Hobby flyers aged 14 and up want a camera quadcopter that folds into a coat pocket, flies indoors and shows its view live on a phone. Beginners hit walls, so it needs propeller guards; once they can fly, they leave the guards at home. It will be sold in silver and black beside a handset that the maker already produces.

The maker is a toy and hobby firm with its own toolroom, plastics, metal pressing, printing, painting and packing lines. It buys electronics, motors, cells, springs, fasteners, textiles and turned parts from the usual trade suppliers. Its lines are staffed by hand, so each added piece costs labour.

The cell must be changed by hand and charged outside the aircraft. It must fit the firm's USB charging lead, whose two-pin plug has 1 mm pins at 2 mm pitch and carries 9 A. Cells must meet IEC 62133-2. A later version will record to an 11 mm wide memory card, and must use the same body.

| Need | Target or limit |
|---|---|
| Yearly volume | 200,000 |
| Flying mass | 50 g at most |
| Open, with guards | within 150 mm square |
| Folded, guards off | within 80 x 80 x 35 mm |
| Supply | one 3.7 V cell, 11 W mean |
| Hover time | 0.11 h |
| Full lift | at least 1.5 times the weight |
| Force to fold an arm, at its end | 3 N at most |
| Sideways push at the middle of a guard | 2 N without damage |
| Fall on a wooden floor | 1 m, flies again |
| Control reach | 50 m |
| Live picture | 640 x 480 |
| Factory cost without handset | US$12 at most |

# The design

**What the limits ask of four small rotors**

1. *Loads.* At the 50 g limit each rotor carries 0.050 x 9.81 / 4 = 0.12 N in a hover and must reach 0.18 N. A 2 N push at a guard is the worst handling load. I also assume that a 1 m fall ends within 5 mm. That is 1000 / 5 = 200 g on average and, in a springy stop, twice that at the peak, which throws a 10 g cell at its cover with 0.010 x 9.81 x 400 = 39 N.

2. *Rotor size.* Propellers of 48 mm stand on a 92 mm circle, 65 mm apart along each side. Their discs stop 22 mm from the centre, so they overlap the body's 23 mm radius barrel by only 1 mm, besides the pivots and arms. At 44 g the ideal hover power is 0.108 N x 5 m/s = 0.54 W a rotor. I allow 0.6 mN m at 22,000 rpm, or 1.4 W, because small blades lose much.

3. *Motor.* A 7 x 16 mm brushed coreless motor drives each propeller directly. At 1.7 A it turns at (3.7 - 1.7 x 0.92) x 14,000 = 29,900 rpm and gives 1.7 x 0.68 = 1.16 mN m; the rotor needs 1.1. Lift grows with speed squared, about 1.8 times the weight. Brushless motors last longer, but need four three-phase controllers, which weigh on the US$12 aim. Gearing would add a gear pair and a second shaft four times over.

**Getting 136 mm into a pocket**

4. *Fold.* Fixed arms fail: with the blades turned to their narrowest, they still span 100 mm. Arms that fold down hang 25 mm below their pivots, with the crown 13.5 mm above: 39 mm, over the 35 mm limit. So the arms swing level on upright pivots 26 mm from the centre. All turn 100 degrees the same way into scoops in the body's side. Folded, with the blades turned along the body's sides, it measures 72 x 72 x 30.5 mm.

5. *Pivots without shafts.* The body splits at the level of the arms' axes. Each half carries four rings, and each hub lies between two of them with 0.15 mm above and below. Journals of 8.2 mm run in 8.4 mm bores. The upper journal is the head of a plastic pin, which a screw draws down to clamp the arm's two halves; a steel shaft would still need that clamp.

6. *Holding the arm open.* A curved band moulded on the upper frame is the spring. A tooth under it catches a rib on the hub and presses the arm on its stop. I estimate 25 mN m to fold it, or 1.25 N at the arm's end. That is nine times the kick of a motor stalled without its current limit (4 A x 0.68 = 2.7 mN m). Separate springs would mean 800,000 more pieces a year.

7. *The stop.* Pushed the other way, 2 N at 54.5 mm from the pivot gives 109 mN m. The lower band's end and a 1.6 mm high rib on the lower ring share it. Pushed toward the fold, the arm simply gives way at about 0.5 N.

**A cell that fingers can reach**

8. *Cell.* 350 mAh at 3.7 V is 1.3 Wh, and 1.3 / 11 = 0.118 h. Four blocked motors would draw 16 A, so the flight board holds each to 1.8 A. With 0.5 A for the electronics the peak is 7.7 A, below the connector's 9 A and the cell's 8.75 A (25C).

9. *Stack.* The cell lies on top under a hinged lid. Under the floor, a 7 mm cell and a 1.1 mm cover would leave 1.2 mm above the ground. The flight board lies below the cell's tray, and the video board hangs under the floor behind a belly cover, which leaves 3.5 mm. The cover has a mouth for the memory card.

10. *Lid.* Two hooks catch under the tray, and nail slits lift the lid. I estimate at least 5 N to open it and as much held against the cell; both are to be tested. A fall's 39 N is more than hooks can hold that a fingernail also pulls open, so the lid needs a catch that a finger presses free before it lifts; its shape has to be worked out. Two foam pads press the cell down with 70 mm² x 10 kPa = 0.7 N.

**Guards that must not cross**

11. Full rings of 34.5 mm radius would be 69 mm across, on rotors 65 mm apart. Rings of 31 mm would fit, but need three times the rod and its weight. Each guard is therefore a 106 degree arc on one strut, with 9.7 mm between blade tip and rod. Under 2 N the strut's root sees 57 N mm of bending, or 22 MPa, and about 25 MPa with the twist; polypropylene yields near 30 MPa and bends before it breaks. This leaves out the notch at the collar, where the corners are drawn sharp.

**Picture, radio and leads**

12. The camera codes JPEG itself, so a small Wi-Fi processor can pass on 640 x 480 pictures. It is held between the two frames without glue. Two 31 mm wires, a quarter wave at 2.4 GHz, lie inside the plastic wall as antennas.

13. Motor leads run inside the arms and curl round the pivot on the side that folding unwinds. They end in plugs, so an arm can be changed without soldering. The camera's ribbon has a fold above the video board, so it can be latched before that board goes up.

**Making**

- *Frames, arms, pins, lid and belly cover:* moulded ABS, which is stiff and takes paint. At 200,000 a year moulds pay, and they form hooks, springs and journals at no extra labour. Body walls are 1.1 mm, arms 0.95 mm, with about 1 degree of draft.
- *Slides:* only the upper frame and the lid need them, for the hinge bores and the hooks' barbs.
- *Guards and propellers:* moulded polypropylene, with stepped or twisted partings.
- *Silver pieces:* sprayed, as metallic plastic shows its flow lines.
- *Boards:* 0.8 mm FR4. *Foam pads:* die cut.
- *Bought:* motors, protected cell, camera, switch, connectors, hinge pin and 16 tapping screws in three sizes.

**Assembly and service**

1. Press the motor into the upper arm, lay its leads, snap on the lower arm, and fit the pivot pin and its screw.
2. Screw the flight board to the lower frame and lay in the camera.
3. Drop in the arms and plug in their leads.
4. Feed the cell's pigtail through the upper frame, lower the frame and drive four screws.
5. Latch the ribbon, screw up the video board, plug in its link and snap on the belly cover.
6. Fit cell, lid and hinge pin.
7. Screw on the guards, then press on the propellers.

To change an arm with its motor, take off any guards, as their tongues will hold the upper frame, take out the cell, undo the four frame screws, lift the upper frame and pull the arm's plug.

**Check against the brief**

- *Volume:* moulding suits it, with no machined pieces, but 24 mouldings each make 4.8 million a year; cavities and hand labour have to be worked out.
- *Mass:* 44 g estimated; to be weighed.
- *Open size:* met, 136 mm square.
- *Folded size:* met, 72 x 72 x 30.5 mm, guards off and blades turned along the sides by hand.
- *Supply:* one 3.7 V cell, met; 11 W to be tested.
- *Hover:* 0.118 h if the cell is emptied. The 0.11 h needs 93% of it, and I count on 6.5 minutes, or 0.108 h: a thin miss, to be tested. The cell must grow within the 6 g left.
- *Lift:* about 1.8 times the weight with 3.7 V at the motors; 1.5 times takes 3.1 V, so the cell's sag has to be worked out; to be tested.
- *Folding force:* about 1 to 2 N, depending on friction; to be tested.
- *2 N at a guard:* the strut's 25 MPa reaches yield with a notch factor of just 1.2, so its root needs a fillet and a new sum. The stop's strength against 109 mN m is to be tested. Pushed toward the fold, the arm gives way, and its turning blades can then meet the neighbour's: not met. A detent that held it would take 109 / 20 = 5.5 N to fold, over the 3 N limit, so each guard needs a tongue that locks into the upper frame; its strength, also in a fall, has to be worked out. The model below still lacks the root's fillet, this tongue, the lid's new catch and the larger cell, and can't be released without them.
- *1 m fall:* not met while the lid holds only 5 N; then to be tested.
- *50 m reach under silver paint, live picture:* to be tested with the maker's handset, whose radio the flight board must match.
- *Charging lead:* 1 mm pins, 2 mm pitch and 9 A match; the housing's size is an estimate, to be checked on the firm's lead. *Cell change:* no tools, but the lid's new catch is to be tried by hand. *IEC 62133-2:* to be shown by the cell's supplier.
- *Memory card:* the body has the mouth; the later board must bring the socket.
- *Cost:* not costed; parts and labour must be priced before release. Brushed motors, moulded springs and snap fits serve it.

Weak spots:

- Taking off the guards means pulling the propellers and undoing four screws, which the maker has yet to accept.
- Between neighbouring guards a 53 mm gap lets in a chair leg or a finger. Closing it would take longer and stiffer rods, whose weight the thin hover time can't spare. The rods also lie higher than the blades, so a finger can reach in under them too, and the pack must warn of both. The hazard stays open: the maker must say whether a warning will do for beginners, or else the guards must close.
- Pivot play lets an arm tilt about 1 degree.
- Brushes wear.
- The arm's snap loop is short and stiff, and needs trials on first mouldings.

design.py (build123d, millimetres) builds the pieces and their assembly, and ends with product, the parts list, where each made piece names the folder of its shop programs. Its other words: bodies: what moves as one, the first standing still; joins: how the copies of a body hold; joints: a tree, each at 0 in the pose drawn; after: joints that move first; holds_by: the pair that keeps a setting, or hand, or load; stops: copies that meet at the end of a range; followers: pushed along until they touch; cables: drawn only; order: each copy with the way it comes from, and how far; show: about six seconds of the product at work; bends: pressed aside as the other moves; limbs: a latch, tab or flap that bends as part of its piece; yearly: how many are made in a year; spec: the ratings, loads, sizes and flows of such a product; drives: what moves each axis; tools: tool points with their payload; balances: it walks, flies, swims or balances. Part 1 of 2:

FILE: design.py
"""Folding pocket quadcopter with a camera and four propeller guards. The camera looks toward -y; the feet stand on z = 0."""

import math

from build123d import *


# ---- Axes ----
PIVOT_R = 26  # centre to fold pivot
ARM = 20  # fold pivot to rotor
FOLD, TUCK = 100, 30  # of an arm; of its blades from the arm's line when packed
BEARINGS = {"rear right": 45, "rear left": 135, "front left": 225, "front right": 315}
HANDS = {"rear right": 1, "rear left": -1, "front left": 1, "front right": -1}  # 1: B, anticlockwise from above; -1: A
BLADE_ANGLES = {"rear right": 83, "rear left": 92, "front left": 76, "front right": 87}  # from the arm's line
HINGE_Y, HINGE_Z, LID_OPEN = 19.5, 22.5, 105

# ---- All mouldings ----
WALL, ARM_WALL, LID_WALL, TRAY_WALL = 1.1, 0.95, 0.95, 0.95
DRAFT = 1
INNER_R = 0.3  # in the corners of floors and walls
BARB, BARB_H, BARB_GAP = 0.35, 1.1, 0.12  # of a snap
PLAY = 0.05  # a side, between pieces that stand still
LEAD_IN = 0.15  # of a screw's pilot

# ---- Frames; heights named _H count from the seam, but STOP_H from the lower ring ----
SEAM, FRAME_H = 15.5, 6.2
BODY_R, WAIST_R, RIM_R = 23, 22.55, 21.5
RING_R, RING_BORE_R, RING_H, RING_BLEND = 5.5, 4.2, 4.9, 1.2
HUB_ROOM_R, HUB_ROOM_TOP_R = 5.65, 5.55
BAND_R, BAND_H, BAND_FROM, BAND_ROOT, BAND_SWEEP = 7, 1.7, 200, 240, 135  # it stands free of the wall from its root on
BEZEL_R, BEZEL_FRONT, LENS_R = 4.25, 24.1, 3
SCOOP_LENGTH, BACKING_FROM = 15, 3.9
SEAT_Z = 21.3  # the lid's seat
TRAY_W, TRAY_L, TRAY_CORNER, TRAY_Z = 25.8, 30.8, 2, 14.9
PLUG_WAY_W, PLUG_WAY_Z = 7.6, 18  # passes the pigtail with its socket, and lets a nail at the cell's flank
LUG_IN, LUG_OUT, LUG_R, LUG_BACK, LUG_TOP, LUG_CORNER = 1.85, 5, 1.35, 2.75, 1.15, 0.4  # back and top count from the hinge
# Detent: a rib on the hub catches behind a tooth under the upper band, which presses the open arm on its stop
DETENT_AT, DETENT_H, DETENT_LAND, DETENT_PRELOAD = 286, 0.9, 0.4, 0.26  # the rib is drawn this far into the tooth, along the radius; the journal's play takes 0.2
TOOTH_TIP_R, HOLD_ANGLE, RAMP_ANGLE = 5.45, 46, 12  # the flank that holds and the ramp that leads in, from the tangent
OPEN_RIB_TIP_R, FOLDED_RIB_TIP_R, FOLDED_RIB_R, FOLDED_RIB_PAST = 6, 5.75, 1.2, 15  # the low rib rests so many degrees past the tooth
GROOVE_FROM, GROOVE_DEEP_FROM, GROOVE_GAP = 185, 270, 0.05  # the ribs' way under the band
STOP_AT, STOP_SWEEP, STOP_H = 250, 18, 1.6  # a rib on the lower ring stops the open arm together with the band's end
STOP_SPARE = 2  # degrees of the rib's slot that stay free when the arm is folded
FRAME_SCREWS = [(x, y) for y in (6, -6) for x in (17, -17)]
POST_R, POST_CORE, POST_PILOT, RIB_T = 1.6, 5.2, 4.8, 0.95
WEB_RADII, WEB_ANGLES = (18, 20.7), (54, 60)
CRADLE_X, CRADLE_Y, CRADLE_L = 3, -19.7, 3  # ribs under the camera, and behind it on the tray
LEAD_WAY_AT, LEAD_WAY_SIZE = (-5.2, -2.3), (3.6, 4.6, 3)  # from the pivot
KNUCKLE_ROOM, HOOK_ROOM = 3.4, 2.6  # along y
KEY_ANGLES, KEY_H, KEY_DEPTH = (0, 111, 180, 291), 1.3, 1.1  # ribs that centre the upper frame
RIBBON_SLOT, LINK_SLOT = ((0, -16.6), (14, 2.4)), ((-17.1, 0), (3, 7))  # place and size
UPPER_SPRUE, LOWER_SPRUE, SPRUE_R = (-15.3, 0), (9.5, 11), 1.1  # lid and belly hide the stubs
KNOB_GAP = 0.3  # all round the knob at both ends of its throw

# ---- Lid ----
LID_R, LID_TOP, LID_CROWN_R, LID_SHOULDER_R, LID_BLEND_ANGLE = 20.9, 29, 46, 12, 19  # two tangent arcs
KNUCKLE_R, HINGE_PIN_D, KNUCKLE_BORE_D, HINGE_GAP = 1.4, 0.8, 1, 0.15
HINGE_WALL, HINGE_DOME = 1.6, 1.35  # take the push of the open lid on its stop
KNURL_H, KNURL_L = 0.04, 2.5  # the pin's teeth bite into one lug
PAD_PLACES, PAD_SQUEEZE = [(0, 8.5), (0, -8.5)], 0.25  # two pads hold the cell down with 0.7 N, and let it swell by a tenth
NAIL_ANGLES, NAIL_W, NAIL_H = (200, 340), 5, 1  # slits under the rim to lift it by
HOOK_X, HOOK_W, HOOK_T, HOOK_TIP_T, HOOK_GAP, HOOK_BARB, HOOK_RAMP = 6.4, 4, 1.15, 0.85, 0.15, 0.65, 0.95

# ---- Belly ----
BELLY_Z, BELLY_FLAT_R, BELLY_R = 3.5, 15, 21.4
VENT_ANGLES, VENT_RADII, VENT_L, VENT_W = (33, 147, 213, 327), (15.5, 17.8), 2.9, 1.1
CLIP_W = 1.6
BELLY_LIP_H, BELLY_PLAY = 1, 0.12  # a lip under the frame's floor stands inside the belly's rim
RECESS_W, RECESS_Y, RECESS_Z, CARD_SLOT = 14.4, 10.1, 6, 1

# ---- Arms: the pivot is the origin, the rotor lies along +x ----
HUB_R, HUB_TOP_R, HUB_FOOT_R, HUB_H = 5.4, 5.3, 5, 4.75
JOURNAL_R, JOURNAL_H = 4.1, 5.95
TUBE_ROOT_R, TUBE_TIP_R = 4.45, 3.15  # at the pivot's and the rotor's axis
BLEND = 0.4  # where the tube meets hub and pod
PIN_R, PIN_FLAT, PIN_SINK, PIN_PILOT = 1.5, 1.2, 0.8, 5.2
WELL_R, WELL_Z = 1.65, 13.7
LEAD_SLOT_FROM, LEAD_SLOT_SWEEP, LEAD_SLOT_Z = 108, 84, 13.6
POD_R, POD_TOP, SPIGOT_R, SPIGOT_TOP = 5.25, 22, 4.4, 23.5
CROWN_R, CROWN_TOP, CROWN_HOLE_R = 3.5, 24, 2
CUP_Z, CUP_FLAT_R, CUP_KNEE_Z, CUP_KNEE_R = 3.8, 3.9, 6.5, 5.1
CUP_RIB_TOP, CUP_LEDGE_R, MOTOR_END_GAP = 10.5, 2.4, 0.6  # the ledges leave room for cans up to 16.5 long
FOOT_R = 1.05
WINDOW_W, WINDOW_Y, WINDOW_TOP = 3.6, 2.7, 8.6
LOOP_R, LOOP_SWEEP, LOOP_GAP_SWEEP, LOOP_FOOT, LOOP_BAR_Z, LOOP_TOP = 6.45, 78, 56, 13, 17.7, 18.8
POD_BARB_W = 1.8  # narrow, so that the bar bows over it with under 3% of strain
LIP_H, LIP_SWEEP = 0.9, 260  # centres the upper arm in the cup, open toward the leads
EAR_AT, EAR_POST_R, POST_BLEND = 6.2, 1.6, 1.2  # guard screw, inboard of the rotor

# ---- Guard: the rotor's axis is the origin ----
COLLAR_R, COLLAR_STEP_Z, COLLAR_TOP_R, COLLAR_TOP, COLLAR_LIP_R = 5.8, 23.7, 5.15, 24.5, 3.65
EAR_R, EAR_SEAT_Z = 1.9, 23.2
STRUT_T, STRUT_ROOT_W, STRUT_TIP_W, STRUT_KNEE, STRUT_SHOULDER = 2, 2.9, 1.9, 28, 33.1
ARC_R, ARC_Z, ARC_SWEEP, ARC_TILT, ROD_R, BALL_R = 34.5, 33.5, 106, 9, 0.8, 1.15  # the arc rises toward its ends

# ---- Propeller: blades along x ----
PROP_R, PROP_HUB_R, PROP_NECK_R = 24, 2.3, 1.6
PROP_FOOT_Z, PROP_HUB_Z, PROP_TOP = 23.8, 25.6, 30.5
DIMPLE_R, DIMPLE_DEPTH = 0.55, 1.2
PROP_BORE_R = 0.475  # off a ground core pin, 0.05 tight on the shaft
PLANFORM = [(1, 1.7), (3, 2.25), (6, 3.05), (10, 3.75), (14, 3.95), (18, 3.55), (21, 2.8), (23.2, 1.5)]  # radius, half chord
BLADE = [(1, 27.1, 31, 1.1), (5, 27.2, 25, 1), (9, 27.35, 20, 0.9), (13, 27.5, 17, 0.9), (17, 27.65, 14.5, 0.9), (21, 27.8, 12.5, 0.9),
         (23, 27.9, 12, 0.8), (24.5, 27.95, 11, 0.3)]  # radius, height, pitch angle, and the thickness that fills the mould
AEROFOIL = [(1, 0), (0.88, 0.65), (0.55, 0.97), (0, 1), (-0.55, 0.8), (-1, 0)]  # from the leading edge back: share of the half chord, and of the swell over the edge
CAMBER, BLADE_EDGE, BLADE_TRIM = 0.02, 0.2, 0.15  # the sections run this far past the outline

# ---- Bought units, boards and pads ----
MOTOR_R, MOTOR_L, MOTOR_Z, SHAFT_R, SHAFT_OUT = 3.5, 16, 6.8, 0.5, 5.5  # coreless 716
MOTOR_SEAT_R, MOTOR_SEAT_L, CRUSH, CRUSH_R, CRUSH_RIBS = 3.55, 2.8, 0.08, 0.35, 6  # ribs in the seat are crushed by the can
CELL_SIZE, CELL_SIDE_R, CELL_END_R = (25, 30, 7), 2, 1  # a wound pouch with its protection board
CAMERA_W, CAMERA_BACK, CAMERA_L, LENS_FRONT = 8, -17, 3.7, -24.3
BIG_SCREW, SMALL_SCREW = 1.4, 1.2
BODY_SCREW_L, GUARD_SCREW_L, BOARD_SCREW_L = 5, 5, 3.5
BIG_PILOT_R, SMALL_PILOT_R = 0.55, 0.475
BOARD_T, BOARD_Z, BOARD_W, BOARD_CUT = 0.8, 12.1, 30, 4
SWITCH_TAB, CELL_TAB = (11.4, 20.4), (7.2, 19.6)  # width and reach
BOARD_SCREWS, BOARD_HOLE_D, BOARD_RESTS = [(0, 12), (0, -12)], 1.4, [(18.5, 0), (-12, 0)]
BOARD_HOLDS = [(13.1, 3.2), (13.1, -3.2)]  # pegs under the tray take a tug on the pigtail
MOTOR_SOCKET_R, LINK_SOCKET_X, SWITCH_Y = 13.9, -11.8, 18.8
PIGTAIL_X, PIGTAIL_HOLE_D, CELL_SOCKET_X = 16.5, 1.2, 9.5  # its joints on the board, and the back of its socket, which lies on the cell
SENSOR_AT, LIGHT_R = (0, -7), 15.1
PLUG_GRIP = 0.04  # of a plug in its socket
LOW_PITCH, LOW_L, LOW_H, LOW_WALL = 1.2, 4.5, 1.55, 0.4  # Molex Pico-EZmate
BT_PITCH, BT_PIN_D, BT_SIZE, BT_FLOOR, BT_GRIP = 2, 1, (3.4, 5.4, 6), 1.5, 5  # BT2.0; the housings' sizes are estimates
SWITCH_SIZE, SWITCH_THROW, KNOB_W, KNOB_Z, KNOB_OUT = (8.6, 4.4, 4.7), 2, 1.5, 2.5, 3  # SK12D07VG3
SWITCH_PINS, SWITCH_PIN_HOLE_D, SWITCH_LEGS, SWITCH_LEG_HOLE_D = (2, 0, -2), 0.9, (4.1, -4.1), 1.5  # along x
VIDEO_R, VIDEO_FRONT, VIDEO_BACK = 15, -12.5, 8.7
VIDEO_SCREWS, VIDEO_RESTS = [(11.6, 5.4), (-11.6, -5.4)], [(-9, 6.5), (9, -9)]
PEG_R, VIDEO_GAP = 0.75, 1.4  # air and the fold of the ribbon lie between the video board and the floor
VIDEO_LINK_X, RIBBON_SOCKET_Y, RIBBON_SOCKET_SIZE = 11.2, -9, (15.1, 5.6, 2)  # on the board; Hirose FH12
RADIO_FEED, WIFI_FEED = (4, 13), (-11.5, -6.2)  # antenna joints on their boards
CELL_PAD, SENSOR_FOAM, PAD_CORNER = (8, 4.5, 3), (5, 5, 1.5), 1  # soft open-cell polyurethane, 10 kPa at a quarter squeezed

FRAME_TOP, FRAME_FOOT, RING_Z, LOWER_RING_Z = SEAM + FRAME_H, SEAM - FRAME_H, SEAM + RING_H, SEAM - RING_H
BOSS_R = WELL_R + ARM_WALL - 0.1
DECK_Z, FLOOR_Z, SPRUE_Z = SEAT_Z - WALL, FRAME_FOOT + WALL, HINGE_Z + LUG_R
VIDEO_Z, CELL_Z = FRAME_FOOT - VIDEO_GAP, TRAY_Z + TRAY_WALL
CELL_TOP = CELL_Z + CELL_SIZE[2]
PAD_Z = CELL_TOP + (1 - PAD_SQUEEZE) * CELL_PAD[2]
BOARD_TOP, MOTOR_TOP = BOARD_Z + BOARD_T, MOTOR_Z + MOTOR_L
VIDEO_PLACE = Pos(0, 0, VIDEO_Z) * Rot(0, 180, 0)  # it hangs face down under the floor, so that no lead holds the belly
CELL_SOCKET_PLACE = Pos(CELL_SOCKET_X, 0, CELL_TOP + BT_SIZE[0] / 2) * Rot(0, -90, 0)  # in the open once the lid is up
HOOK_Y = -(TRAY_L / 2 + TRAY_WALL) - HOOK_GAP  # the hooks' rear face
HOOK_TIP_Y = HOOK_Y + HOOK_GAP + HOOK_BARB
HOOK_BARB_Z = TRAY_Z + HOOK_RAMP * HOOK_GAP / (HOOK_GAP + HOOK_BARB) - HOOK_RAMP  # the ramp above it bears on the tray's edge
LEAN_BACK = math.radians(LID_OPEN - 90)  # there the notch's face lands on the lugs' rear corners
NOTCH_Y = HINGE_Y - (LUG_BACK - LUG_CORNER) * math.sin(LEAN_BACK) - (LUG_TOP - LUG_CORNER) * math.cos(LEAN_BACK) - LUG_CORNER
BELLY_ROUND = ((BELLY_R - BELLY_FLAT_R) ** 2 + (FRAME_FOOT - BELLY_Z) ** 2) / (2 * (FRAME_FOOT - BELLY_Z))
UP = (Align.CENTER, Align.CENTER, Align.MIN)
DOWN = (Align.CENTER, Align.CENTER, Align.MAX)
ARM_PLACES = {name: Rot(0, 0, bearing) * Pos(PIVOT_R, 0, 0) for name, bearing in BEARINGS.items()}
ARC_PLACE = Pos(ARC_R, 0, ARC_Z) * Rot(0, ARC_TILT, 0) * Pos(-ARC_R, 0, 0)
POD_PLACES = {name: place * Pos(ARM, 0, 0) for name, place in ARM_PLACES.items()}


def level(z):
    return Plane.XY.offset(z)


def lean(height, angle=DRAFT):
    return height * math.tan(math.radians(angle))


def polar(radius, angle):
    return radius * math.cos(math.radians(angle)), radius * math.sin(math.radians(angle))


def tube_radius(x):
    return TUBE_ROOT_R + (TUBE_TIP_R - TUBE_ROOT_R) * x / ARM


def edges_at(part, z, radius=None):
    """The edges that lie at one height; with a radius, only arcs of that size."""
    flat = [e for e in part.edges() if all(abs(e.position_at(t).Z - z) < 1e-4 for t in (0, 0.5, 1))]
    return [e for e in flat if radius is None or e.geom_type == GeomType.CIRCLE and abs(e.radius - radius) < 0.02]


# ---- Bodies that several pieces and their moulds share ----
def turned(points, x=0, start=0, sweep=360):
    """A section of (radius, z) points, revolved about an upright axis at x."""
    with BuildPart() as body:
        with BuildSketch(Plane((x, 0, 0), x_dir=polar(1, start), z_dir=polar(1, start - 90))):
            Polygon(*points, align=None)
        revolve(axis=Axis((x, 0, 0), (0, 0, 1)), revolution_arc=sweep)
    return body.part


def tube(grow=0.0, start=0, end=ARM):
    """The arm's tapered tube along x, at the seam."""
    with BuildPart() as body:
        with BuildSketch(level(SEAM)):
            Polygon((start, 0), (end, 0), (end, tube_radius(end) + grow), (start, tube_radius(start) + grow), align=None)
        revolve(axis=Axis((0, 0, SEAM), (1, 0, 0)))
    return body.part


def barrel(inset=0.0, height=FRAME_H):
    """The body's barrel from the seam upward."""
    with BuildPart() as body:
        with BuildSketch(Plane.XZ):
            with BuildLine():
                ThreePointArc((BODY_R - inset, SEAM), (WAIST_R - inset, SEAM + FRAME_H / 2), (RIM_R - inset, FRAME_TOP))
                Polyline((RIM_R - inset, FRAME_TOP), (0, FRAME_TOP), (0, SEAM), (BODY_R - inset, SEAM))
            make_face()
            with Locations((0, SEAM)):
                Rectangle(2 * BODY_R, height, align=(Align.MIN, Align.MIN), mode=Mode.INTERSECT)
        revolve(axis=Axis.Z)
    return body.part


def hub_room():
    """The room in which an arm's hub turns, from the seam up to its ring."""
    return turned([(0, SEAM), (HUB_ROOM_R, SEAM), (HUB_ROOM_TOP_R, RING_Z), (0, RING_Z)])


def rib_groove(height):
    """The way of the hub's ribs under a band: shallow at its root, which only the low rib passes."""
    with BuildPart() as body:
        for start, tip in ((GROOVE_FROM, FOLDED_RIB_TIP_R), (GROOVE_DEEP_FROM, OPEN_RIB_TIP_R)):
            add(turned([(RING_BORE_R, SEAM), (tip + GROOVE_GAP, SEAM), (tip + GROOVE_GAP - lean(height), SEAM + height), (RING_BORE_R, SEAM + height)],
                       start=start, sweep=BAND_FROM + BAND_SWEEP - start))
    return body.part


def flank(radius, preload=0.0):
    """A point on the detent's holding flank, with x along the radius through the tooth's tip."""
    return radius, lean(TOOTH_TIP_R + preload - radius, 90 - HOLD_ANGLE)


def scoop(grow=PLAY):
    """The room that a folded arm takes in the body's side."""
    return tube(grow, 1, SCOOP_LENGTH).rotate(Axis.Z, FOLD)


def lens_bore(grow=PLAY):
    with BuildPart() as body:
        with BuildSketch(Plane.XZ.offset(-CAMERA_BACK + 2)):
            with Locations((0, SEAM)):
                Circle(LENS_R + grow)
        extrude(amount=8)
    return body.part


def tray(grow, floor):
    """The cell's pocket, grown by so much, from a floor upward."""
    with BuildPart() as body:
        with BuildSketch(level(floor)):
            RectangleRounded(TRAY_W + 2 * grow, TRAY_L + 2 * grow, TRAY_CORNER + grow)
        extrude(amount=FRAME_TOP - floor, taper=-DRAFT)
        if not grow:
            fillet(edges_at(body, floor), INNER_R)
    return body.part


def frame_shell(room_h, band_section, groove_h):
    """What both frames have, drawn upward from the seam: barrel, bezel, scoops, pivot rings and the bands that stop the open arms."""
    with BuildPart() as band:
        add(turned(band_section, start=BAND_FROM, sweep=BAND_SWEEP))
        with BuildSketch(level(SEAM)):
            Polygon((0, 0), (0, -TUBE_ROOT_R), (ARM, -TUBE_TIP_R), (ARM, 0), align=None)
        extrude(amount=FRAME_H, dir=(0, 0, 1), taper=-4, mode=Mode.SUBTRACT)
    with BuildPart() as backing:  # keeps the wall whole behind a scoop
        with BuildSketch(level(SEAM).rotated((0, 0, FOLD))):
            Polygon((BACKING_FROM, 0), (SCOOP_LENGTH, 0), *[(x, tube_radius(x) + WALL) for x in (SCOOP_LENGTH, BACKING_FROM)], align=None)
        extrude(amount=FRAME_H, taper=-DRAFT)
    with BuildPart() as room:
        add(barrel(WALL, room_h))
        fillet(edges_at(room, SEAM + room_h), INNER_R)
        add([place * backing.part for place in ARM_PLACES.values()], mode=Mode.SUBTRACT)
    with BuildPart() as bezel:
        with BuildSketch(Plane.XZ.offset(RIM_R - 1)):
            with Locations((0, SEAM)):
                Circle(BEZEL_R)
        extrude(amount=5)
        add(turned([(0, SEAM), (BEZEL_FRONT, SEAM), (BEZEL_FRONT - lean(FRAME_H, 4), FRAME_TOP), (0, FRAME_TOP)]), mode=Mode.INTERSECT)
        fillet(max(bezel.edges().filter_by(lambda e: e.center().Y < -BODY_R), key=lambda e: e.length), 0.45)
    with BuildPart() as outside:  # the rings blend into the barrel
        add(barrel())
        ring = turned([(0, SEAM), (RING_R + lean(RING_H), SEAM), (RING_R - lean(FRAME_H - RING_H), FRAME_TOP), (0, FRAME_TOP)])
        add([place * ring for place in ARM_PLACES.values()])
        fillet(outside.edges().filter_by(GeomType.BSPLINE), RING_BLEND)
        fillet(edges_at(outside, FRAME_TOP), 0.25)
    thrust_face = turned([(0, RING_Z), (RING_R - 0.2, RING_Z), (RING_R - 0.2, FRAME_TOP - 0.5), (0, FRAME_TOP - 0.5)])
    bore = turned([(0, RING_Z - 0.1), (RING_BORE_R, RING_Z - 0.1), (RING_BORE_R, FRAME_TOP - 0.15), (RING_BORE_R + 0.15, FRAME_TOP), (0, FRAME_TOP)])
    with BuildPart() as shell:
        add(outside.part)
        add(bezel.part)
        add([place * band.part for place in ARM_PLACES.values()])
        add(room.part, mode=Mode.SUBTRACT)
        add([place * thrust_face for place in ARM_PLACES.values()])
        for cutter in (hub_room(), rib_groove(groove_h), scoop(), bore):
            add([place * cutter for place in ARM_PLACES.values()], mode=Mode.SUBTRACT)
        add(lens_bore(), mode=Mode.SUBTRACT)
    return shell.part


def knob_slot():
    """The notch in both frames' rims for the switch knob."""
    with BuildPart() as body:
        with Locations((0, BODY_R - WALL / 2, BOARD_TOP + KNOB_Z)):
            Box(KNOB_W + SWITCH_THROW + 2 * KNOB_GAP, 3, KNOB_W + 2 * KNOB_GAP)
    return body.part


def plug_way():
    """The way of the pigtail and its socket, through the deck and the tray's wall."""
    with BuildPart() as body:
        with BuildSketch(level(PLUG_WAY_Z)):
            with Locations((PIGTAIL_X + BT_SIZE[0] / 2 + 0.6, 0)):
                RectangleRounded(2 * BT_SIZE[0], PLUG_WAY_W, 0.5, align=(Align.MAX, Align.CENTER))
        extrude(amount=SEAT_Z - PLUG_WAY_Z, taper=-DRAFT)
    return body.part


def lead_in(pilot_r):
    """The countersink of a pilot hole whose mouth is at the origin, facing up."""
    return turned([(0, 0), (pilot_r + LEAD_IN, 0), (pilot_r, -2 * LEAD_IN), (0, -2 * LEAD_IN)])


def nail_slits():
    with BuildPart() as body:
        with Locations(*[Rot(0, 0, angle) * Pos(LID_R - WALL, 0, SEAT_Z) for angle in NAIL_ANGLES]):
            Box(3 * WALL, NAIL_W, NAIL_H, align=UP)
    return body.part


def lead_ways():
    """Notches in the lower frame's wall for the leads of the folded arms."""
    with BuildPart() as body:
        with Locations(*[place * Pos(*LEAD_WAY_AT, LEAD_SLOT_Z) for place in ARM_PLACES.values()]):
            Box(*LEAD_WAY_SIZE, align=UP)
    return body.part


def lead_slot():
    """The opening in the hub's back by which the motor leads leave."""
    return turned([(JOURNAL_R, LEAD_SLOT_Z), (HUB_ROOM_R, LEAD_SLOT_Z), (HUB_ROOM_R, SEAM), (JOURNAL_R, SEAM)], start=LEAD_SLOT_FROM, sweep=LEAD_SLOT_SWEEP)


def stop_sector(section, sweep):
    """A turned section between two drafted faces; the anticlockwise one is the face of the open arm's stop."""
    with BuildPart() as body:
        with BuildSketch(level(LOWER_RING_Z)):
            Polygon((0, 0), *[polar(2 * BAND_R, STOP_AT - share * sweep) for share in (1, 0.5, 0)], align=None)
        extrude(amount=RING_H, taper=DRAFT)
        add(turned(section), mode=Mode.INTERSECT)
    return body.part


def stop_slot():
    """The way of the frame's stop rib through the hub's foot."""
    top = SEAM - HUB_H + STOP_H
    return stop_sector([(JOURNAL_R, LOWER_RING_Z), (HUB_ROOM_R, LOWER_RING_Z), (HUB_ROOM_R, top), (JOURNAL_R, top)], STOP_SWEEP + FOLD + STOP_SPARE)


def hub_hollow():
    """The room in the lower arm's hub, round the screw's boss."""
    floor = SEAM - HUB_H + ARM_WALL - 0.3
    return turned([(BOSS_R, SEAM), (HUB_R - ARM_WALL, SEAM), (HUB_FOOT_R - ARM_WALL + 0.05, floor), (BOSS_R + 0.1, floor)])


def dome(inset=0.0):
    """The lid's outer body, or the room under it."""
    crown, shoulder, rim = LID_CROWN_R - inset, LID_SHOULDER_R - inset, LID_R - inset
    middle = Vector(0, LID_TOP - LID_CROWN_R)
    centre = middle + Vector(polar(LID_CROWN_R - LID_SHOULDER_R, 90 - LID_BLEND_ANGLE))
    edge = math.degrees(math.acos((rim - centre.X) / shoulder))
    with BuildPart() as body:
        with BuildSketch(Plane.XZ):
            with BuildLine():
                side = CenterArc(centre, shoulder, edge, 90 - LID_BLEND_ANGLE - edge)
                top = CenterArc(middle, crown, 90 - LID_BLEND_ANGLE, LID_BLEND_ANGLE)
                Polyline(top @ 1, (0, SEAT_Z), (rim, SEAT_Z), side @ 0)
            make_face()
        revolve(axis=Axis.Z)
    return body.part


def bowl(inset=0.0):
    """The belly's outer body, or the room in it."""
    centre_z, radius = BELLY_Z + BELLY_ROUND, BELLY_ROUND - inset
    rim = BELLY_FLAT_R + math.sqrt(radius**2 - (centre_z - FRAME_FOOT) ** 2)
    with BuildPart() as body:
        with BuildSketch(Plane.XZ):
            with BuildLine():
                Polyline((rim, FRAME_FOOT), (0, FRAME_FOOT), (0, BELLY_Z + inset), (BELLY_FLAT_R, BELLY_Z + inset))
                TangentArc((BELLY_FLAT_R, BELLY_Z + inset), (rim, FRAME_FOOT), tangent=(1, 0))
            make_face()
        revolve(axis=Axis.Z)
    return body.part


def vents():
    """The eight slots. Each outer one reaches up to the barb of a clip, whose underside is moulded through it."""
    with BuildPart() as body:
        for radius, top in zip(VENT_RADII, (RECESS_Z, FLOOR_Z + BARB_GAP)):
            with BuildSketch(level(BELLY_Z)):
                with Locations(*[Rot(0, 0, angle) * Pos(radius, 0) for angle in VENT_ANGLES]):
                    SlotOverall(VENT_L, VENT_W, rotation=90)
            extrude(amount=top - BELLY_Z, taper=0.6)
    return body.part


def recess(grow=0.0):
    """The finger recess behind the card slot."""
    with BuildPart() as body:
        with BuildSketch(level(BELLY_Z - 1)):
            with Locations((0, RECESS_Y)):
                Rectangle(RECESS_W + 2 * grow, BELLY_R, align=(Align.CENTER, Align.MIN))
        extrude(amount=RECESS_Z + grow - BELLY_Z + 1, taper=2)
    return body.part


def card_slot():
    with BuildPart() as body:
        with Locations((0, RECESS_Y, BELLY_Z + WALL / 2)):
            Box(RECESS_W - 0.6, CARD_SLOT + 0.1, RECESS_Z - BELLY_Z + WALL, align=(Align.CENTER, Align.MIN, Align.MIN))
    return body.part


def cup(inset=0.0):
    """The motor cup of the lower arm, or the room in it; it runs on past the seam."""
    floor = CUP_Z + inset * WALL / ARM_WALL
    return turned([(0, floor), (CUP_FLAT_R - inset / 2, floor), (CUP_KNEE_R - inset, CUP_KNEE_Z + inset / 3),
                   (2 * POD_R - CUP_KNEE_R - inset, 2 * SEAM - CUP_KNEE_Z), (0, 2 * SEAM - CUP_KNEE_Z)], ARM)


def pod_sector(sweep):
    """A wedge that opens outward from the rotor's axis."""
    with BuildSketch() as wedge:
        with Locations((ARM, 0)):
            Polygon((0, 0), polar(2 * LOOP_R, -sweep / 2), polar(2 * LOOP_R, sweep / 2), align=None)
    return wedge.sketch


def windows():
    """The two cooling windows of a cup."""
    with BuildPart() as body:
        for z, grow in ((CUP_Z - 1, 0.3), (WINDOW_TOP, 0)):
            with BuildSketch(level(z)):
                with Locations((ARM, WINDOW_Y + 2)):
                    RectangleRounded(WINDOW_W + grow, 4 + grow, 0.5)
        loft(ruled=True)
        mirror(about=Plane.XZ)
    return body.part


def half_chord(radius):
    """Of the blade's outline; past its last point the sections keep their width."""
    for (r0, h0), (r1, h1) in zip(PLANFORM, PLANFORM[1:]):
        if radius <= r1:
            return h0 + (h1 - h0) * (radius - r0) / (r1 - r0)
    return PLANFORM[-1][1]


def blade_height(station, y, hand):
    """The blade's middle surface; the leading edge is the higher one."""
    _, z, angle, _ = station
    return z + hand * lean(y, angle) - CAMBER * y * y


# ---- Body mouldings ----
def make_upper_frame():
    band = [(HUB_ROOM_TOP_R, SEAM), (BAND_R, SEAM), (BAND_R - 0.05, SEAM + BAND_H - 0.4), (BAND_R - 0.4, SEAM + BAND_H), (HUB_ROOM_TOP_R, SEAM + BAND_H)]
    with BuildPart() as lug:
        with BuildSketch(Plane.YZ.offset(LUG_IN)) as side:
            with BuildLine():
                front, back, top = HINGE_Y - LUG_R, HINGE_Y + LUG_BACK, HINGE_Z + LUG_R
                Polyline((HINGE_Y, top), (back, HINGE_Z + LUG_TOP), (back + lean(top - SEAM), SEAM), (front, SEAM), (front, HINGE_Z))
                RadiusArc((front, HINGE_Z), (HINGE_Y, top), LUG_R)
            make_face()
            fillet(side.vertices().group_by(Axis.Y)[-2], LUG_CORNER)
        extrude(amount=LUG_OUT - LUG_IN, dir=(1, 0, 0))
        add(barrel(WALL / 2, RING_H + 0.5), mode=Mode.SUBTRACT)
    with BuildPart() as web:  # ties two corners of the tray to the wall behind a scoop
        with BuildSketch(level(SEAM)):
            Polygon(*[polar(WEB_RADII[r], WEB_ANGLES[a]) for r, a in ((0, 0), (1, 0), (1, 1), (0, 1))], align=None)
        extrude(amount=DECK_Z - SEAM, dir=(0, 0, 1), taper=-DRAFT)
    with BuildPart() as tooth:  # about 25 N mm fold an open arm, nine times the kick of its motor
        with BuildSketch(level(SEAM).rotated((0, 0, DETENT_AT))) as plan:
            back, ramp = BAND_R - 0.5, 5 * DETENT_LAND
            Polygon(flank(TOOTH_TIP_R), flank(back), (back - 0.5, DETENT_LAND + ramp), (TOOTH_TIP_R + lean(ramp, RAMP_ANGLE), DETENT_LAND + ramp),
                    (TOOTH_TIP_R, DETENT_LAND), align=None)
            fillet(plan.vertices().sort_by_distance((TOOTH_TIP_R, 0))[0], 0.15)
        extrude(amount=BAND_H - 0.4, dir=(0, 0, 1))
    with BuildPart() as stop:  # takes a knock on the lens, with a lead-in below
        with BuildSketch(Plane.YZ):
            wall, face = -(TRAY_L + TRAY_WALL) / 2, CAMERA_BACK + PLAY
            Polygon((wall, TRAY_Z), (face + 0.3, TRAY_Z), (face + 0.03, TRAY_Z + 0.5), (face, DECK_Z), (wall, DECK_Z), align=None)
        extrude(amount=RIB_T / 2, both=True)
    with BuildPart() as frame:
        add(frame_shell(DECK_Z - SEAM, band, DETENT_H + 0.2))
        # Tray for the cell with the camera's stops and the board's pegs, the seat of the lid and the stub of the sprue
        add(tray(TRAY_WALL, TRAY_Z))
        add([Rot(0, 0, angle) * web.part for angle in (0, 180)])
        with Locations((CRADLE_X, 0), (-CRADLE_X, 0)):
            add(stop.part)
        with Locations(*[(x, y, TRAY_Z) for x, y in BOARD_HOLDS]):
            Cone(PEG_R - 0.1, PEG_R - 0.05, TRAY_Z - BOARD_TOP - PLAY, align=DOWN)
        add(tray(0, CELL_Z), mode=Mode.SUBTRACT)
        with Locations((0, 0, SEAT_Z)):
            Cylinder(LID_R + HINGE_GAP, 1, align=UP, mode=Mode.SUBTRACT)
        with Locations((*UPPER_SPRUE, SEAT_Z)):
            Cone(SPRUE_R + lean(SPRUE_Z - SEAT_Z), SPRUE_R, SPRUE_Z - SEAT_Z, align=UP)
        # Hinge lugs
        add([lug.part, lug.part.mirror(Plane.YZ)])
        with Locations((0, HINGE_Y, HINGE_Z)):
            Cylinder(HINGE_PIN_D / 2, 2 * LUG_OUT, rotation=(0, 90, 0), mode=Mode.SUBTRACT)
        add([place * tooth.part for place in ARM_PLACES.values()])
        # Openings in the deck: screws, the lid's knuckle and hooks
        with BuildSketch(level(DECK_Z)):
            with Locations(*FRAME_SCREWS):
                Circle(BIG_SCREW / 2 + 0.1)
            with Locations((0, NOTCH_Y - 0.5)):
                Rectangle(2 * LUG_IN - 0.1, KNUCKLE_ROOM, align=(Align.CENTER, Align.MIN))
            with Locations((HOOK_X, HOOK_Y + PLAY), (-HOOK_X, HOOK_Y + PLAY)):
                Rectangle(HOOK_W + 0.4, HOOK_ROOM, align=(Align.CENTER, Align.MAX))
        extrude(amount=SEAT_Z - DECK_Z, mode=Mode.SUBTRACT)
        add(plug_way(), mode=Mode.SUBTRACT)
        add(knob_slot(), mode=Mode.SUBTRACT)
    return frame.part


def make_lower_frame():
    band = [(RING_R - 0.5, SEAM), (BAND_R, SEAM), (BAND_R - 0.05, SEAM + 2.3), (6.5, RING_Z), (RING_R - 0.5, FRAME_TOP - 0.2)]
    with BuildPart() as key:
        with BuildSketch(Plane.XZ):
            inner, outer = BODY_R - WALL - KEY_DEPTH, BODY_R - WALL - 0.12
            Polygon((inner - 0.6, FLOOR_Z), (RIM_R - WALL / 2, FLOOR_Z), (BODY_R - WALL / 2, SEAM), (outer, SEAM), (outer - 0.05, SEAM + KEY_H - 0.4),
                    (outer - 0.35, SEAM + KEY_H), (inner, SEAM + KEY_H), align=None)
        extrude(amount=RIB_T, both=True)
        with BuildSketch(level(FLOOR_Z)):
            Rectangle(4 * BODY_R, RIB_T + 0.2)
        extrude(amount=FRAME_H + KEY_H, taper=0.6, mode=Mode.INTERSECT)
    with BuildPart() as frame:
        add(frame_shell(SEAM - FLOOR_Z, band, 0.3).mirror(level(SEAM)))
        add([Rot(0, 0, angle) * key.part for angle in KEY_ANGLES])
        # Stop ribs of the open arms, in the corner of ring and band
        top = LOWER_RING_Z + STOP_H
        stop = stop_sector([(RING_BORE_R, LOWER_RING_Z), (HUB_ROOM_R, LOWER_RING_Z), (HUB_ROOM_R, top), (RING_BORE_R + lean(STOP_H), top)], STOP_SWEEP)
        add([place * stop for place in ARM_PLACES.values()])
        # Posts for the upper frame, cored from below
        with Locations(*FRAME_SCREWS):
            with Locations((0, 0, FLOOR_Z)):
                Cone(POST_R + lean(DECK_Z - FLOOR_Z), POST_R, DECK_Z - FLOOR_Z, align=UP)
            with Locations((0, 0, DECK_Z)):
                Cylinder(BIG_PILOT_R, POST_PILOT, align=DOWN, mode=Mode.SUBTRACT)
                add(lead_in(BIG_PILOT_R), mode=Mode.SUBTRACT)
            with Locations((0, 0, FRAME_FOOT)):
                Cone(0.85, 0.75, POST_CORE, align=UP, mode=Mode.SUBTRACT)
        # Posts and rests for the flight board
        with BuildSketch(level(FLOOR_Z)):
            with Locations(*BOARD_SCREWS):
                Circle(POST_R - 0.1)
            with Locations(*BOARD_RESTS):
                Circle(PEG_R)
        extrude(amount=BOARD_Z - FLOOR_Z, taper=DRAFT)
        with Locations(*[(x, y, BOARD_Z) for x, y in BOARD_SCREWS]):
            Hole(SMALL_PILOT_R)
            add(lead_in(SMALL_PILOT_R), mode=Mode.SUBTRACT)
        # Rests and bosses for the video board, and the stub of the sprue
        with Locations(*[(x, y, FRAME_FOOT) for x, y in VIDEO_RESTS]):
            Cone(PEG_R - 0.05, PEG_R, VIDEO_GAP, align=DOWN)
        with Locations((*LOWER_SPRUE, FRAME_FOOT)):
            Cone(SPRUE_R, SPRUE_R + lean(VIDEO_GAP), VIDEO_GAP, align=DOWN)
        with Locations(*[Pos(x, y, VIDEO_Z) * Rot(180, 0, 0) for x, y in VIDEO_SCREWS]):
            Cone(POST_R - 0.2, POST_R - 0.25, VIDEO_GAP, align=DOWN)
            Cylinder(SMALL_PILOT_R, FLOOR_Z - VIDEO_Z, align=DOWN, mode=Mode.SUBTRACT)
            add(lead_in(SMALL_PILOT_R), mode=Mode.SUBTRACT)
        # Lip that centres the belly and keeps a side knock off its clips, with a lead-in
        lip_r, lip_z = BELLY_R - WALL - BELLY_PLAY, FRAME_FOOT - BELLY_LIP_H
        add(turned([(lip_r - RIB_T, FRAME_FOOT), (lip_r, FRAME_FOOT), (lip_r - 0.1, lip_z + BELLY_LIP_H / 2), (lip_r - 0.35, lip_z),
                    (lip_r - RIB_T + lean(BELLY_LIP_H), lip_z)]))
        # Cradle of the camera
        with BuildSketch(level(FLOOR_Z)):
            with Locations((CRADLE_X, CRADLE_Y), (-CRADLE_X, CRADLE_Y)):
                Rectangle(RIB_T, CRADLE_L)
        extrude(amount=SEAM - CAMERA_W / 2 - FLOOR_Z, taper=DRAFT)
        # Openings in the floor: ribbon, link, belly clips and lights
        with BuildSketch(level(FRAME_FOOT)):
            for place, size in (RIBBON_SLOT, LINK_SLOT):
                with Locations(place):
                    RectangleRounded(*size, 0.6)
            with Locations(*[Rot(0, 0, angle) * Pos(VENT_RADII[1] - VENT_W / 2 + 2 * PLAY, 0) for angle in VENT_ANGLES]):
                Rectangle(3, CLIP_W + 0.2, align=(Align.MAX, Align.CENTER))
        extrude(amount=FLOOR_Z - FRAME_FOOT, mode=Mode.SUBTRACT)
        add(knob_slot(), mode=Mode.SUBTRACT)
        add(lead_ways(), mode=Mode.SUBTRACT)
    return frame.part


def make_lid():
    foot = HOOK_BARB_Z - 0.2 - BARB_H
    with BuildPart() as doubler:  # thickens the dome toward the hinge
        with Locations((0, LID_R, SEAT_Z)):
            Cylinder(LID_R / 2 - 1, LID_TOP - SEAT_Z, align=UP)
        add(dome(HINGE_DOME), mode=Mode.SUBTRACT)
    with BuildPart() as inside:  # rims for the pads, wall at the hinge, and roots of the hooks with their ribs
        with BuildSketch(level(PAD_Z)):
            with Locations(*PAD_PLACES):
                SlotOverall(CELL_PAD[0] - 0.4, CELL_PAD[1] - 0.4)
                SlotOverall(CELL_PAD[0] - 2 * RIB_T - 0.2, CELL_PAD[1] - 2 * RIB_T - 0.2, mode=Mode.SUBTRACT)
        extrude(amount=LID_TOP - PAD_Z, taper=-DRAFT)
        with BuildSketch(level(SEAT_Z)):
            with Locations((0, NOTCH_Y - HINGE_WALL)):
                Rectangle(2 * (LUG_OUT + HINGE_GAP + WALL), LID_R - NOTCH_Y + HINGE_WALL, align=(Align.CENTER, Align.MIN))
            with Locations((HOOK_X, HOOK_TIP_Y), (-HOOK_X, HOOK_TIP_Y)):
                Rectangle(HOOK_W + 0.2, HOOK_TIP_Y - HOOK_Y + HOOK_T, align=(Align.CENTER, Align.MAX))
                Rectangle(RIB_T, LID_R + HOOK_TIP_Y, align=(Align.CENTER, Align.MAX))
        extrude(amount=LID_TOP - SEAT_Z, taper=-DRAFT)
        add(doubler.part)
        add(dome(LID_WALL / 2), mode=Mode.INTERSECT)
    with BuildPart() as hook:  # catches under the tray; about 5 N at a nail slit lift the pair over their ramps
        with BuildSketch(Plane.YZ):
            Polygon((HOOK_Y, SEAT_Z), (HOOK_Y - HOOK_T, SEAT_Z), (HOOK_Y - HOOK_TIP_T, HOOK_BARB_Z - 0.2), (HOOK_Y - 0.6, foot), (HOOK_Y - 0.1, foot),
                    (HOOK_TIP_Y, HOOK_BARB_Z - 0.2), (HOOK_TIP_Y, HOOK_BARB_Z), (HOOK_Y, HOOK_BARB_Z + HOOK_RAMP), align=None)
        extrude(amount=HOOK_W, both=True)
        with BuildSketch(level(SEAT_Z)):
            Rectangle(HOOK_W, 2 * LID_R)
        extrude(amount=foot - SEAT_Z, taper=0.7, mode=Mode.INTERSECT)
    with BuildPart() as lid:
        add(dome())
        add(dome(LID_WALL), mode=Mode.SUBTRACT)
        add(inside.part)
        with Locations((HOOK_X, 0), (-HOOK_X, 0)):
            add(hook.part)
        add(nail_slits(), mode=Mode.SUBTRACT)
        # Notch for the lugs, a flat that lets the rim swing clear of its seat, and the knuckle
        with BuildSketch(level(SEAT_Z)):
            for y, width in ((NOTCH_Y, 2 * (LUG_OUT + HINGE_GAP)), (HINGE_Y + 0.2, 2 * LID_R)):
                with Locations((0, y)):
                    Rectangle(width, LID_R, align=(Align.CENTER, Align.MIN))
        extrude(amount=LID_TOP - SEAT_Z, mode=Mode.SUBTRACT)
        with BuildSketch(Plane.YZ):
            with Locations((HINGE_Y, HINGE_Z)):
                Circle(KNUCKLE_R)
                reach, rise = HINGE_Y - NOTCH_Y + 0.3, 2.4
                Polygon((-reach, -KNUCKLE_R), (0, -KNUCKLE_R), polar(KNUCKLE_R, 60), (-reach, rise), align=None)
        extrude(amount=LUG_IN - HINGE_GAP, both=True)
        with Locations((0, HINGE_Y, HINGE_Z)):  # runs out through the rim, so that the pin can be driven in and out
            Cylinder(KNUCKLE_BORE_D / 2, 2 * LID_R, rotation=(0, 90, 0), mode=Mode.SUBTRACT)
    return lid.part


def make_belly_cover():
    with BuildPart() as clip:
        back, face, catch_z = VENT_RADII[0] + VENT_W / 2 + 0.2, VENT_RADII[1] - VENT_W / 2 + 2 * PLAY, FLOOR_Z + BARB_GAP
        with BuildSketch(Plane.XZ):
            Polygon((back, BELLY_Z + WALL), (face + BARB, BELLY_Z + WALL + 0.3), (face + BARB, catch_z + 0.25), (face - 0.25, catch_z + BARB_H + 0.1),
                    (back + 0.12, catch_z + BARB_H + 0.1), align=None)
        extrude(amount=CLIP_W, both=True)
        with BuildSketch(level(BELLY_Z)):
            Rectangle(2 * BELLY_R, CLIP_W + 0.1)
        extrude(amount=SEAM - BELLY_Z, taper=0.7, mode=Mode.INTERSECT)
    with BuildPart() as pad:
        add(recess(WALL))
        add(bowl(WALL / 2), mode=Mode.INTERSECT)
    with BuildPart() as belly:
        add(bowl())
        add(bowl(WALL), mode=Mode.SUBTRACT)
        add(pad.part)
        add(recess(), mode=Mode.SUBTRACT)
        add(card_slot(), mode=Mode.SUBTRACT)
        add([Rot(0, 0, angle) * clip.part for angle in VENT_ANGLES])
        add(vents(), mode=Mode.SUBTRACT)
    return belly.part

# ---- Arm mouldings ----
def make_upper_arm():
    hub_top = SEAM + HUB_H
    with BuildPart() as barb:
        with BuildSketch(level(SEAM)):
            with Locations((ARM, 0)):
                Circle(POD_R + BARB + 2 * PLAY)
                Rectangle(LOOP_R, POD_BARB_W, align=(Align.MIN, Align.CENTER), mode=Mode.INTERSECT)
        extrude(amount=LOOP_BAR_Z - BARB_GAP - SEAM)
    with BuildPart() as post:  # for the guard's screw; it flares into the tube
        add(tube(0, HUB_R + 2))
        with Locations((ARM - EAR_AT, 0, SEAM + 2)):
            Cone(EAR_POST_R + lean(5, 2), EAR_POST_R, POD_TOP - SEAM - 2, align=UP)
        fillet(post.edges().filter_by(GeomType.BSPLINE), POST_BLEND)
        split(bisect_by=level(SEAM + 1), keep=Keep.TOP)
    with BuildPart() as open_rib:
        with BuildSketch(level(SEAM).rotated((0, 0, DETENT_AT))) as plan:
            foot, tip = flank(HUB_R - 0.3, DETENT_PRELOAD), flank(OPEN_RIB_TIP_R, DETENT_PRELOAD)
            Polygon(foot, (foot[0], tip[1] - 3 * DETENT_LAND), (tip[0] - 0.03, tip[1] - DETENT_LAND), tip, align=None)
            fillet(plan.vertices().sort_by(Axis.X)[-2:], 0.15)
        extrude(amount=DETENT_H, dir=(0, 0, 1))
    with BuildPart() as arm:
        add(tube())
        add(turned([(0, SEAM - HUB_H), (2 * HUB_R - HUB_TOP_R, SEAM - HUB_H + 0.2), (HUB_TOP_R, hub_top - 0.2), (HUB_TOP_R - 0.2, hub_top),
                    (0, hub_top)], start=90))
        add(turned([(0, SEAM - 5), (POD_R + lean(5), SEAM - 5), (POD_R - lean(POD_TOP - SEAM), POD_TOP), (SPIGOT_R, POD_TOP),
                    (SPIGOT_R, SPIGOT_TOP - 0.25), (SPIGOT_R - 0.25, SPIGOT_TOP), (CROWN_R, SPIGOT_TOP), (CROWN_R, CROWN_TOP - 0.15),
                    (CROWN_R - 0.15, CROWN_TOP), (0, CROWN_TOP)], ARM))
        fillet(arm.edges().filter_by(GeomType.BSPLINE), BLEND)
        split(bisect_by=level(SEAM), keep=Keep.TOP)
        add(post.part)
        # Barb for the lower arm's loop, and the detent ribs for open and folded
        add(barb.part)
        add(open_rib.part)
        with Locations((*polar(FOLDED_RIB_TIP_R - FOLDED_RIB_R, DETENT_AT + FOLDED_RIB_PAST - FOLD), SEAM)):
            Cone(FOLDED_RIB_R, FOLDED_RIB_R - lean(DETENT_H, 2), DETENT_H, align=UP)
        # Hub room with the pin's sleeve, lead channel and motor seat
        add(turned([(PIN_R + ARM_WALL, SEAM + 2), (0, SEAM + 2), (0, SEAM), (HUB_R - ARM_WALL, SEAM), (HUB_TOP_R - ARM_WALL, hub_top - ARM_WALL),
                    (PIN_R + ARM_WALL + 0.05, hub_top - ARM_WALL)]), mode=Mode.SUBTRACT)
        add(tube(-ARM_WALL, PIN_R + ARM_WALL + 0.5), mode=Mode.SUBTRACT)
        add(turned([(0, SEAM), (MOTOR_R + 0.12, SEAM), (MOTOR_SEAT_R, MOTOR_TOP), (CROWN_HOLE_R, MOTOR_TOP), (CROWN_HOLE_R, CROWN_TOP), (0, CROWN_TOP)], ARM), mode=Mode.SUBTRACT)
        with Locations((ARM, 0, MOTOR_TOP)):  # crush ribs
            with PolarLocations(MOTOR_R - CRUSH + CRUSH_R, CRUSH_RIBS):
                add(turned([(0, 0), (CRUSH_R, 0), (CRUSH_R - 0.02, 1 - MOTOR_SEAT_L), (CRUSH_R / 2, -MOTOR_SEAT_L), (0, -MOTOR_SEAT_L)]))
        with BuildSketch(level(hub_top)):
            Circle(PIN_R + 2 * PLAY)
            with Locations((PIN_FLAT + 2 * PLAY, 0)):
                Rectangle(1, 2 * PIN_R, align=(Align.MIN, Align.CENTER), mode=Mode.SUBTRACT)
        extrude(amount=-HUB_H, taper=0.5, mode=Mode.SUBTRACT)
        with Locations((ARM - EAR_AT, 0, POD_TOP)):
            Cylinder(SMALL_PILOT_R, POD_TOP - SEAM, align=DOWN, mode=Mode.SUBTRACT)
            add(lead_in(SMALL_PILOT_R), mode=Mode.SUBTRACT)
        # Lip that enters the cup, with a lead-in on both sides
        lip_r = POD_R - ARM_WALL - PLAY
        add(turned([(MOTOR_R + 0.12, SEAM), (lip_r, SEAM), (lip_r - 0.03, SEAM - LIP_H + 0.25), (lip_r - 0.15, SEAM - LIP_H),
                    (MOTOR_R + 0.25, SEAM - LIP_H), (MOTOR_R + 0.14, SEAM - LIP_H + 0.25)], ARM, -LIP_SWEEP / 2, LIP_SWEEP))
    return arm.part


def make_lower_arm():
    hub_foot = SEAM - HUB_H
    with BuildPart() as loop:  # two legs that run out into the cup, and a slim bar; it stands high enough to spring over its barb
        inner = POD_R + 2 * PLAY
        add(turned([(POD_R - 0.5, LOOP_FOOT), (POD_R + 0.1, LOOP_FOOT), (LOOP_R - 0.3, LOOP_FOOT + 0.7), (LOOP_R, SEAM),
                    (LOOP_R - lean(LOOP_TOP - SEAM), LOOP_TOP), (inner + 0.38, LOOP_TOP), (inner, LOOP_TOP - 0.5), (inner, SEAM), (POD_R - 0.5, SEAM)], ARM, -60, 120))
        with BuildSketch(level(SEAM)):
            add(pod_sector(LOOP_SWEEP))
        extrude(amount=FRAME_H, both=True, taper=DRAFT, mode=Mode.INTERSECT)
        with BuildSketch(level(LOOP_BAR_Z)):
            add(pod_sector(LOOP_GAP_SWEEP))
        extrude(amount=-FRAME_H, taper=-0.7, mode=Mode.SUBTRACT)
        for z in (LOOP_BAR_Z, LOOP_TOP):
            fillet(ShapeList(edges_at(loop, z)).filter_by(GeomType.LINE), 0.45)
    with BuildPart() as rib:  # centres the can, and catches its end if it is pushed out of its seat
        with BuildSketch(Plane.XZ):
            Polygon((CUP_LEDGE_R - 0.1, CUP_Z + ARM_WALL / 2), (CUP_FLAT_R - 0.3, CUP_Z + ARM_WALL / 2), (CUP_KNEE_R - 0.5, MOTOR_Z),
                    (CUP_KNEE_R - 0.5, CUP_RIB_TOP), (MOTOR_R + 0.5, CUP_RIB_TOP), (MOTOR_R + 0.08, CUP_RIB_TOP - 0.8), (MOTOR_R + 0.03, MOTOR_Z - MOTOR_END_GAP),
                    (CUP_LEDGE_R, MOTOR_Z - MOTOR_END_GAP), align=None)
        extrude(amount=RIB_T, both=True)
        with BuildSketch(level(CUP_Z)):
            Rectangle(4 * POD_R, RIB_T + 0.1)
        extrude(amount=8, taper=0.7, mode=Mode.INTERSECT)
    with BuildPart() as arm:
        add(tube())
        add(turned([(0, SEAM - JOURNAL_H), (JOURNAL_R - 0.3, SEAM - JOURNAL_H), (JOURNAL_R, SEAM - JOURNAL_H + 0.3), (JOURNAL_R, hub_foot),
                    (HUB_FOOT_R, hub_foot), (2 * HUB_R - HUB_FOOT_R, SEAM + HUB_H), (0, SEAM + HUB_H)], start=90))
        add(cup())
        fillet(arm.edges().filter_by(GeomType.BSPLINE), BLEND)
        split(bisect_by=level(SEAM), keep=Keep.BOTTOM)
        fillet(edges_at(arm, CUP_KNEE_Z), 2.5)
        fillet(edges_at(arm, CUP_Z), 0.4)
        # Foot and loop
        with Locations((ARM, 0, FOOT_R)):
            Sphere(FOOT_R)
            Cone(FOOT_R, FOOT_R + 0.15, CUP_Z - FOOT_R, align=UP)
        add(loop.part)
        # Hub room round the screw's boss, lead channel, slot for the stop rib and motor room
        add(hub_hollow(), mode=Mode.SUBTRACT)
        add(tube(-ARM_WALL, BOSS_R + 0.5), mode=Mode.SUBTRACT)
        add(lead_slot(), mode=Mode.SUBTRACT)
        add(stop_slot(), mode=Mode.SUBTRACT)
        add(cup(ARM_WALL), mode=Mode.SUBTRACT)
        with Locations((ARM, 0)):
            with PolarLocations(0, 4, 45):
                add(rib.part)
        add(windows(), mode=Mode.SUBTRACT)
        # Well for the screw's head, and the pin's socket
        add(turned([(0, SEAM - JOURNAL_H), (WELL_R, SEAM - JOURNAL_H), (WELL_R - 0.1, WELL_Z), (BIG_SCREW / 2 + 0.1, WELL_Z),
                    (BIG_SCREW / 2 + 0.1, SEAM - PIN_SINK - PLAY), (PIN_R, SEAM - PIN_SINK - PLAY), (PIN_R + 0.05, SEAM), (0, SEAM)]), mode=Mode.SUBTRACT)
    return arm.part


def make_pivot_pin():
    """Its head is the arm's upper journal; the screw draws it down on the upper arm."""
    foot, head_z = SEAM - PIN_SINK, SEAM + HUB_H
    with BuildPart() as pin:
        with BuildSketch(level(head_z)):  # the flat keeps it from turning with the screw
            Circle(PIN_R + PLAY)
            with Locations((PIN_FLAT + PLAY, 0)):
                Rectangle(1, 2 * PIN_R, align=(Align.MIN, Align.CENTER), mode=Mode.SUBTRACT)
        extrude(amount=foot - head_z, taper=0.7)
        chamfer(edges_at(pin, foot), 0.15)
        with Locations((0, 0, head_z)):
            Cylinder(JOURNAL_R, JOURNAL_H - HUB_H, align=UP)
        chamfer(edges_at(pin, SEAM + JOURNAL_H), 0.2)
        with Locations((0, 0, foot)):
            Cylinder(BIG_PILOT_R, PIN_PILOT, align=UP, mode=Mode.SUBTRACT)
            add(lead_in(BIG_PILOT_R).mirror(Plane.XY), mode=Mode.SUBTRACT)
    return pin.part


def make_guard():
    root_z = POD_TOP + STRUT_T / 2
    with BuildPart() as strut:
        with BuildSketch(Plane.XZ) as side:
            shift = lean(STRUT_T / 2, math.degrees(math.atan2(ARC_Z - root_z, STRUT_SHOULDER - STRUT_KNEE)) / 2)
            low, high = ARC_Z - ROD_R + 0.15, ARC_Z + ROD_R - 0.15
            Polygon((SPIGOT_R, POD_TOP), (STRUT_KNEE + shift, POD_TOP), (STRUT_SHOULDER + shift, low), (ARC_R, low), (ARC_R, high),
                    (STRUT_SHOULDER - shift, high), (STRUT_KNEE - shift, POD_TOP + STRUT_T), (SPIGOT_R, POD_TOP + STRUT_T), align=None)
            for x, radius in ((STRUT_KNEE + shift, 3), (STRUT_KNEE - shift, 1.2), (STRUT_SHOULDER - shift, 1)):
                fillet([v for v in side.vertices() if abs(v.X - x) < 0.001], radius)
        extrude(amount=STRUT_ROOT_W, both=True)
        with BuildSketch(level(POD_TOP)):
            Polygon((SPIGOT_R, -STRUT_ROOT_W / 2), (ARC_R, -STRUT_TIP_W / 2), (ARC_R, STRUT_TIP_W / 2), (SPIGOT_R, STRUT_ROOT_W / 2), align=None)
        extrude(amount=ARC_Z, mode=Mode.INTERSECT)
        chamfer([e for e in strut.edges() if abs(e.center().Y) > 0.5 and SPIGOT_R + 0.1 < e.center().X < ARC_R - 0.1], 0.2)
    with BuildPart() as arc:
        with BuildSketch(Plane.XZ.rotated((0, 0, -ARC_SWEEP / 2))):
            with Locations((ARC_R, 0)):
                Circle(ROD_R)
        revolve(axis=Axis.Z, revolution_arc=ARC_SWEEP)
        with Locations(*[Rot(0, 0, side * ARC_SWEEP / 2) * Pos(ARC_R, 0) * Rot(0, 0, side * 90) for side in (1, -1)]):
            Sphere(BALL_R)
    with BuildPart() as guard:
        # Collar and the ear for its screw
        add(turned([(0, POD_TOP), (COLLAR_R, POD_TOP), (COLLAR_R - 0.05, COLLAR_STEP_Z), (COLLAR_TOP_R + 0.05, COLLAR_STEP_Z),
                    (COLLAR_TOP_R, COLLAR_TOP), (0, COLLAR_TOP)]))
        fillet(edges_at(guard, COLLAR_TOP), 0.5)
        fillet(edges_at(guard, COLLAR_STEP_Z, COLLAR_R - 0.05), 0.3)
        with Locations((-EAR_AT, 0, POD_TOP)):
            Cone(EAR_R, EAR_R - 0.05, COLLAR_TOP - POD_TOP + 0.1, align=UP)
        add(strut.part)
        add(turned([(0, POD_TOP), (SPIGOT_R + 0.25, POD_TOP), (SPIGOT_R + PLAY, POD_TOP + 0.25), (SPIGOT_R + PLAY, SPIGOT_TOP + PLAY),
                    (COLLAR_LIP_R, SPIGOT_TOP + PLAY), (COLLAR_LIP_R + 0.05, COLLAR_TOP + 1), (0, COLLAR_TOP + 1)]), mode=Mode.SUBTRACT)
        with Locations((-EAR_AT, 0, COLLAR_TOP + 0.1)):
            CounterBoreHole(SMALL_SCREW / 2 + 0.1, SMALL_SCREW + 0.02, COLLAR_TOP + 0.1 - EAR_SEAT_Z)
        with Locations(ARC_PLACE):
            add(arc.part)
    return guard.part


def propeller(hand):
    with BuildPart() as blade:
        for station in BLADE:
            with BuildSketch(Plane.YZ.offset(station[0])):
                with BuildLine():
                    reach, swell = hand * (half_chord(station[0]) + BLADE_TRIM), station[3] - BLADE_EDGE
                    across = [(reach * along, (BLADE_EDGE + share * swell) / 2) for along, share in AEROFOIL]
                    back, face = [Spline([(y, blade_height(station, y, hand) + side * half) for y, half in across]) for side in (1, -1)]
                    Line(back @ 0, face @ 0)
                    Line(back @ 1, face @ 1)
                make_face()
        loft()
        with BuildSketch(level(PROP_FOOT_Z)):
            with BuildLine():
                outline = Spline(*[(r, -half) for r, half in PLANFORM], (PROP_R, 0), *PLANFORM[::-1])
                Line(outline @ 1, outline @ 0)
            make_face()
        extrude(amount=PROP_TOP - PROP_FOOT_Z, dir=(0, 0, 1), mode=Mode.INTERSECT)
    shaft_top = MOTOR_TOP + SHAFT_OUT
    with BuildPart() as prop:
        add(turned([(0, PROP_FOOT_Z), (PROP_NECK_R - 0.05, PROP_FOOT_Z), (PROP_NECK_R, PROP_HUB_Z - 0.4), (PROP_HUB_R, PROP_HUB_Z),
                    (PROP_HUB_R, shaft_top + 0.2), (PROP_HUB_R - 0.06, PROP_TOP), (0, PROP_TOP)]))
        fillet(edges_at(prop, PROP_TOP), 0.45)
        with PolarLocations(0, 2):
            add(blade.part)
        add(turned([(0, PROP_FOOT_Z), (PROP_BORE_R + 0.3, PROP_FOOT_Z), (PROP_BORE_R, PROP_FOOT_Z + 0.3), (PROP_BORE_R, shaft_top), (0, shaft_top)]),
            mode=Mode.SUBTRACT)
        with Locations((0, 0, PROP_TOP)):
            Cone(DIMPLE_R - 0.05, DIMPLE_R, DIMPLE_DEPTH, align=DOWN, mode=Mode.SUBTRACT)
    return prop.part


def make_propeller_a():
    return propeller(-1)


def make_propeller_b():
    return propeller(1)
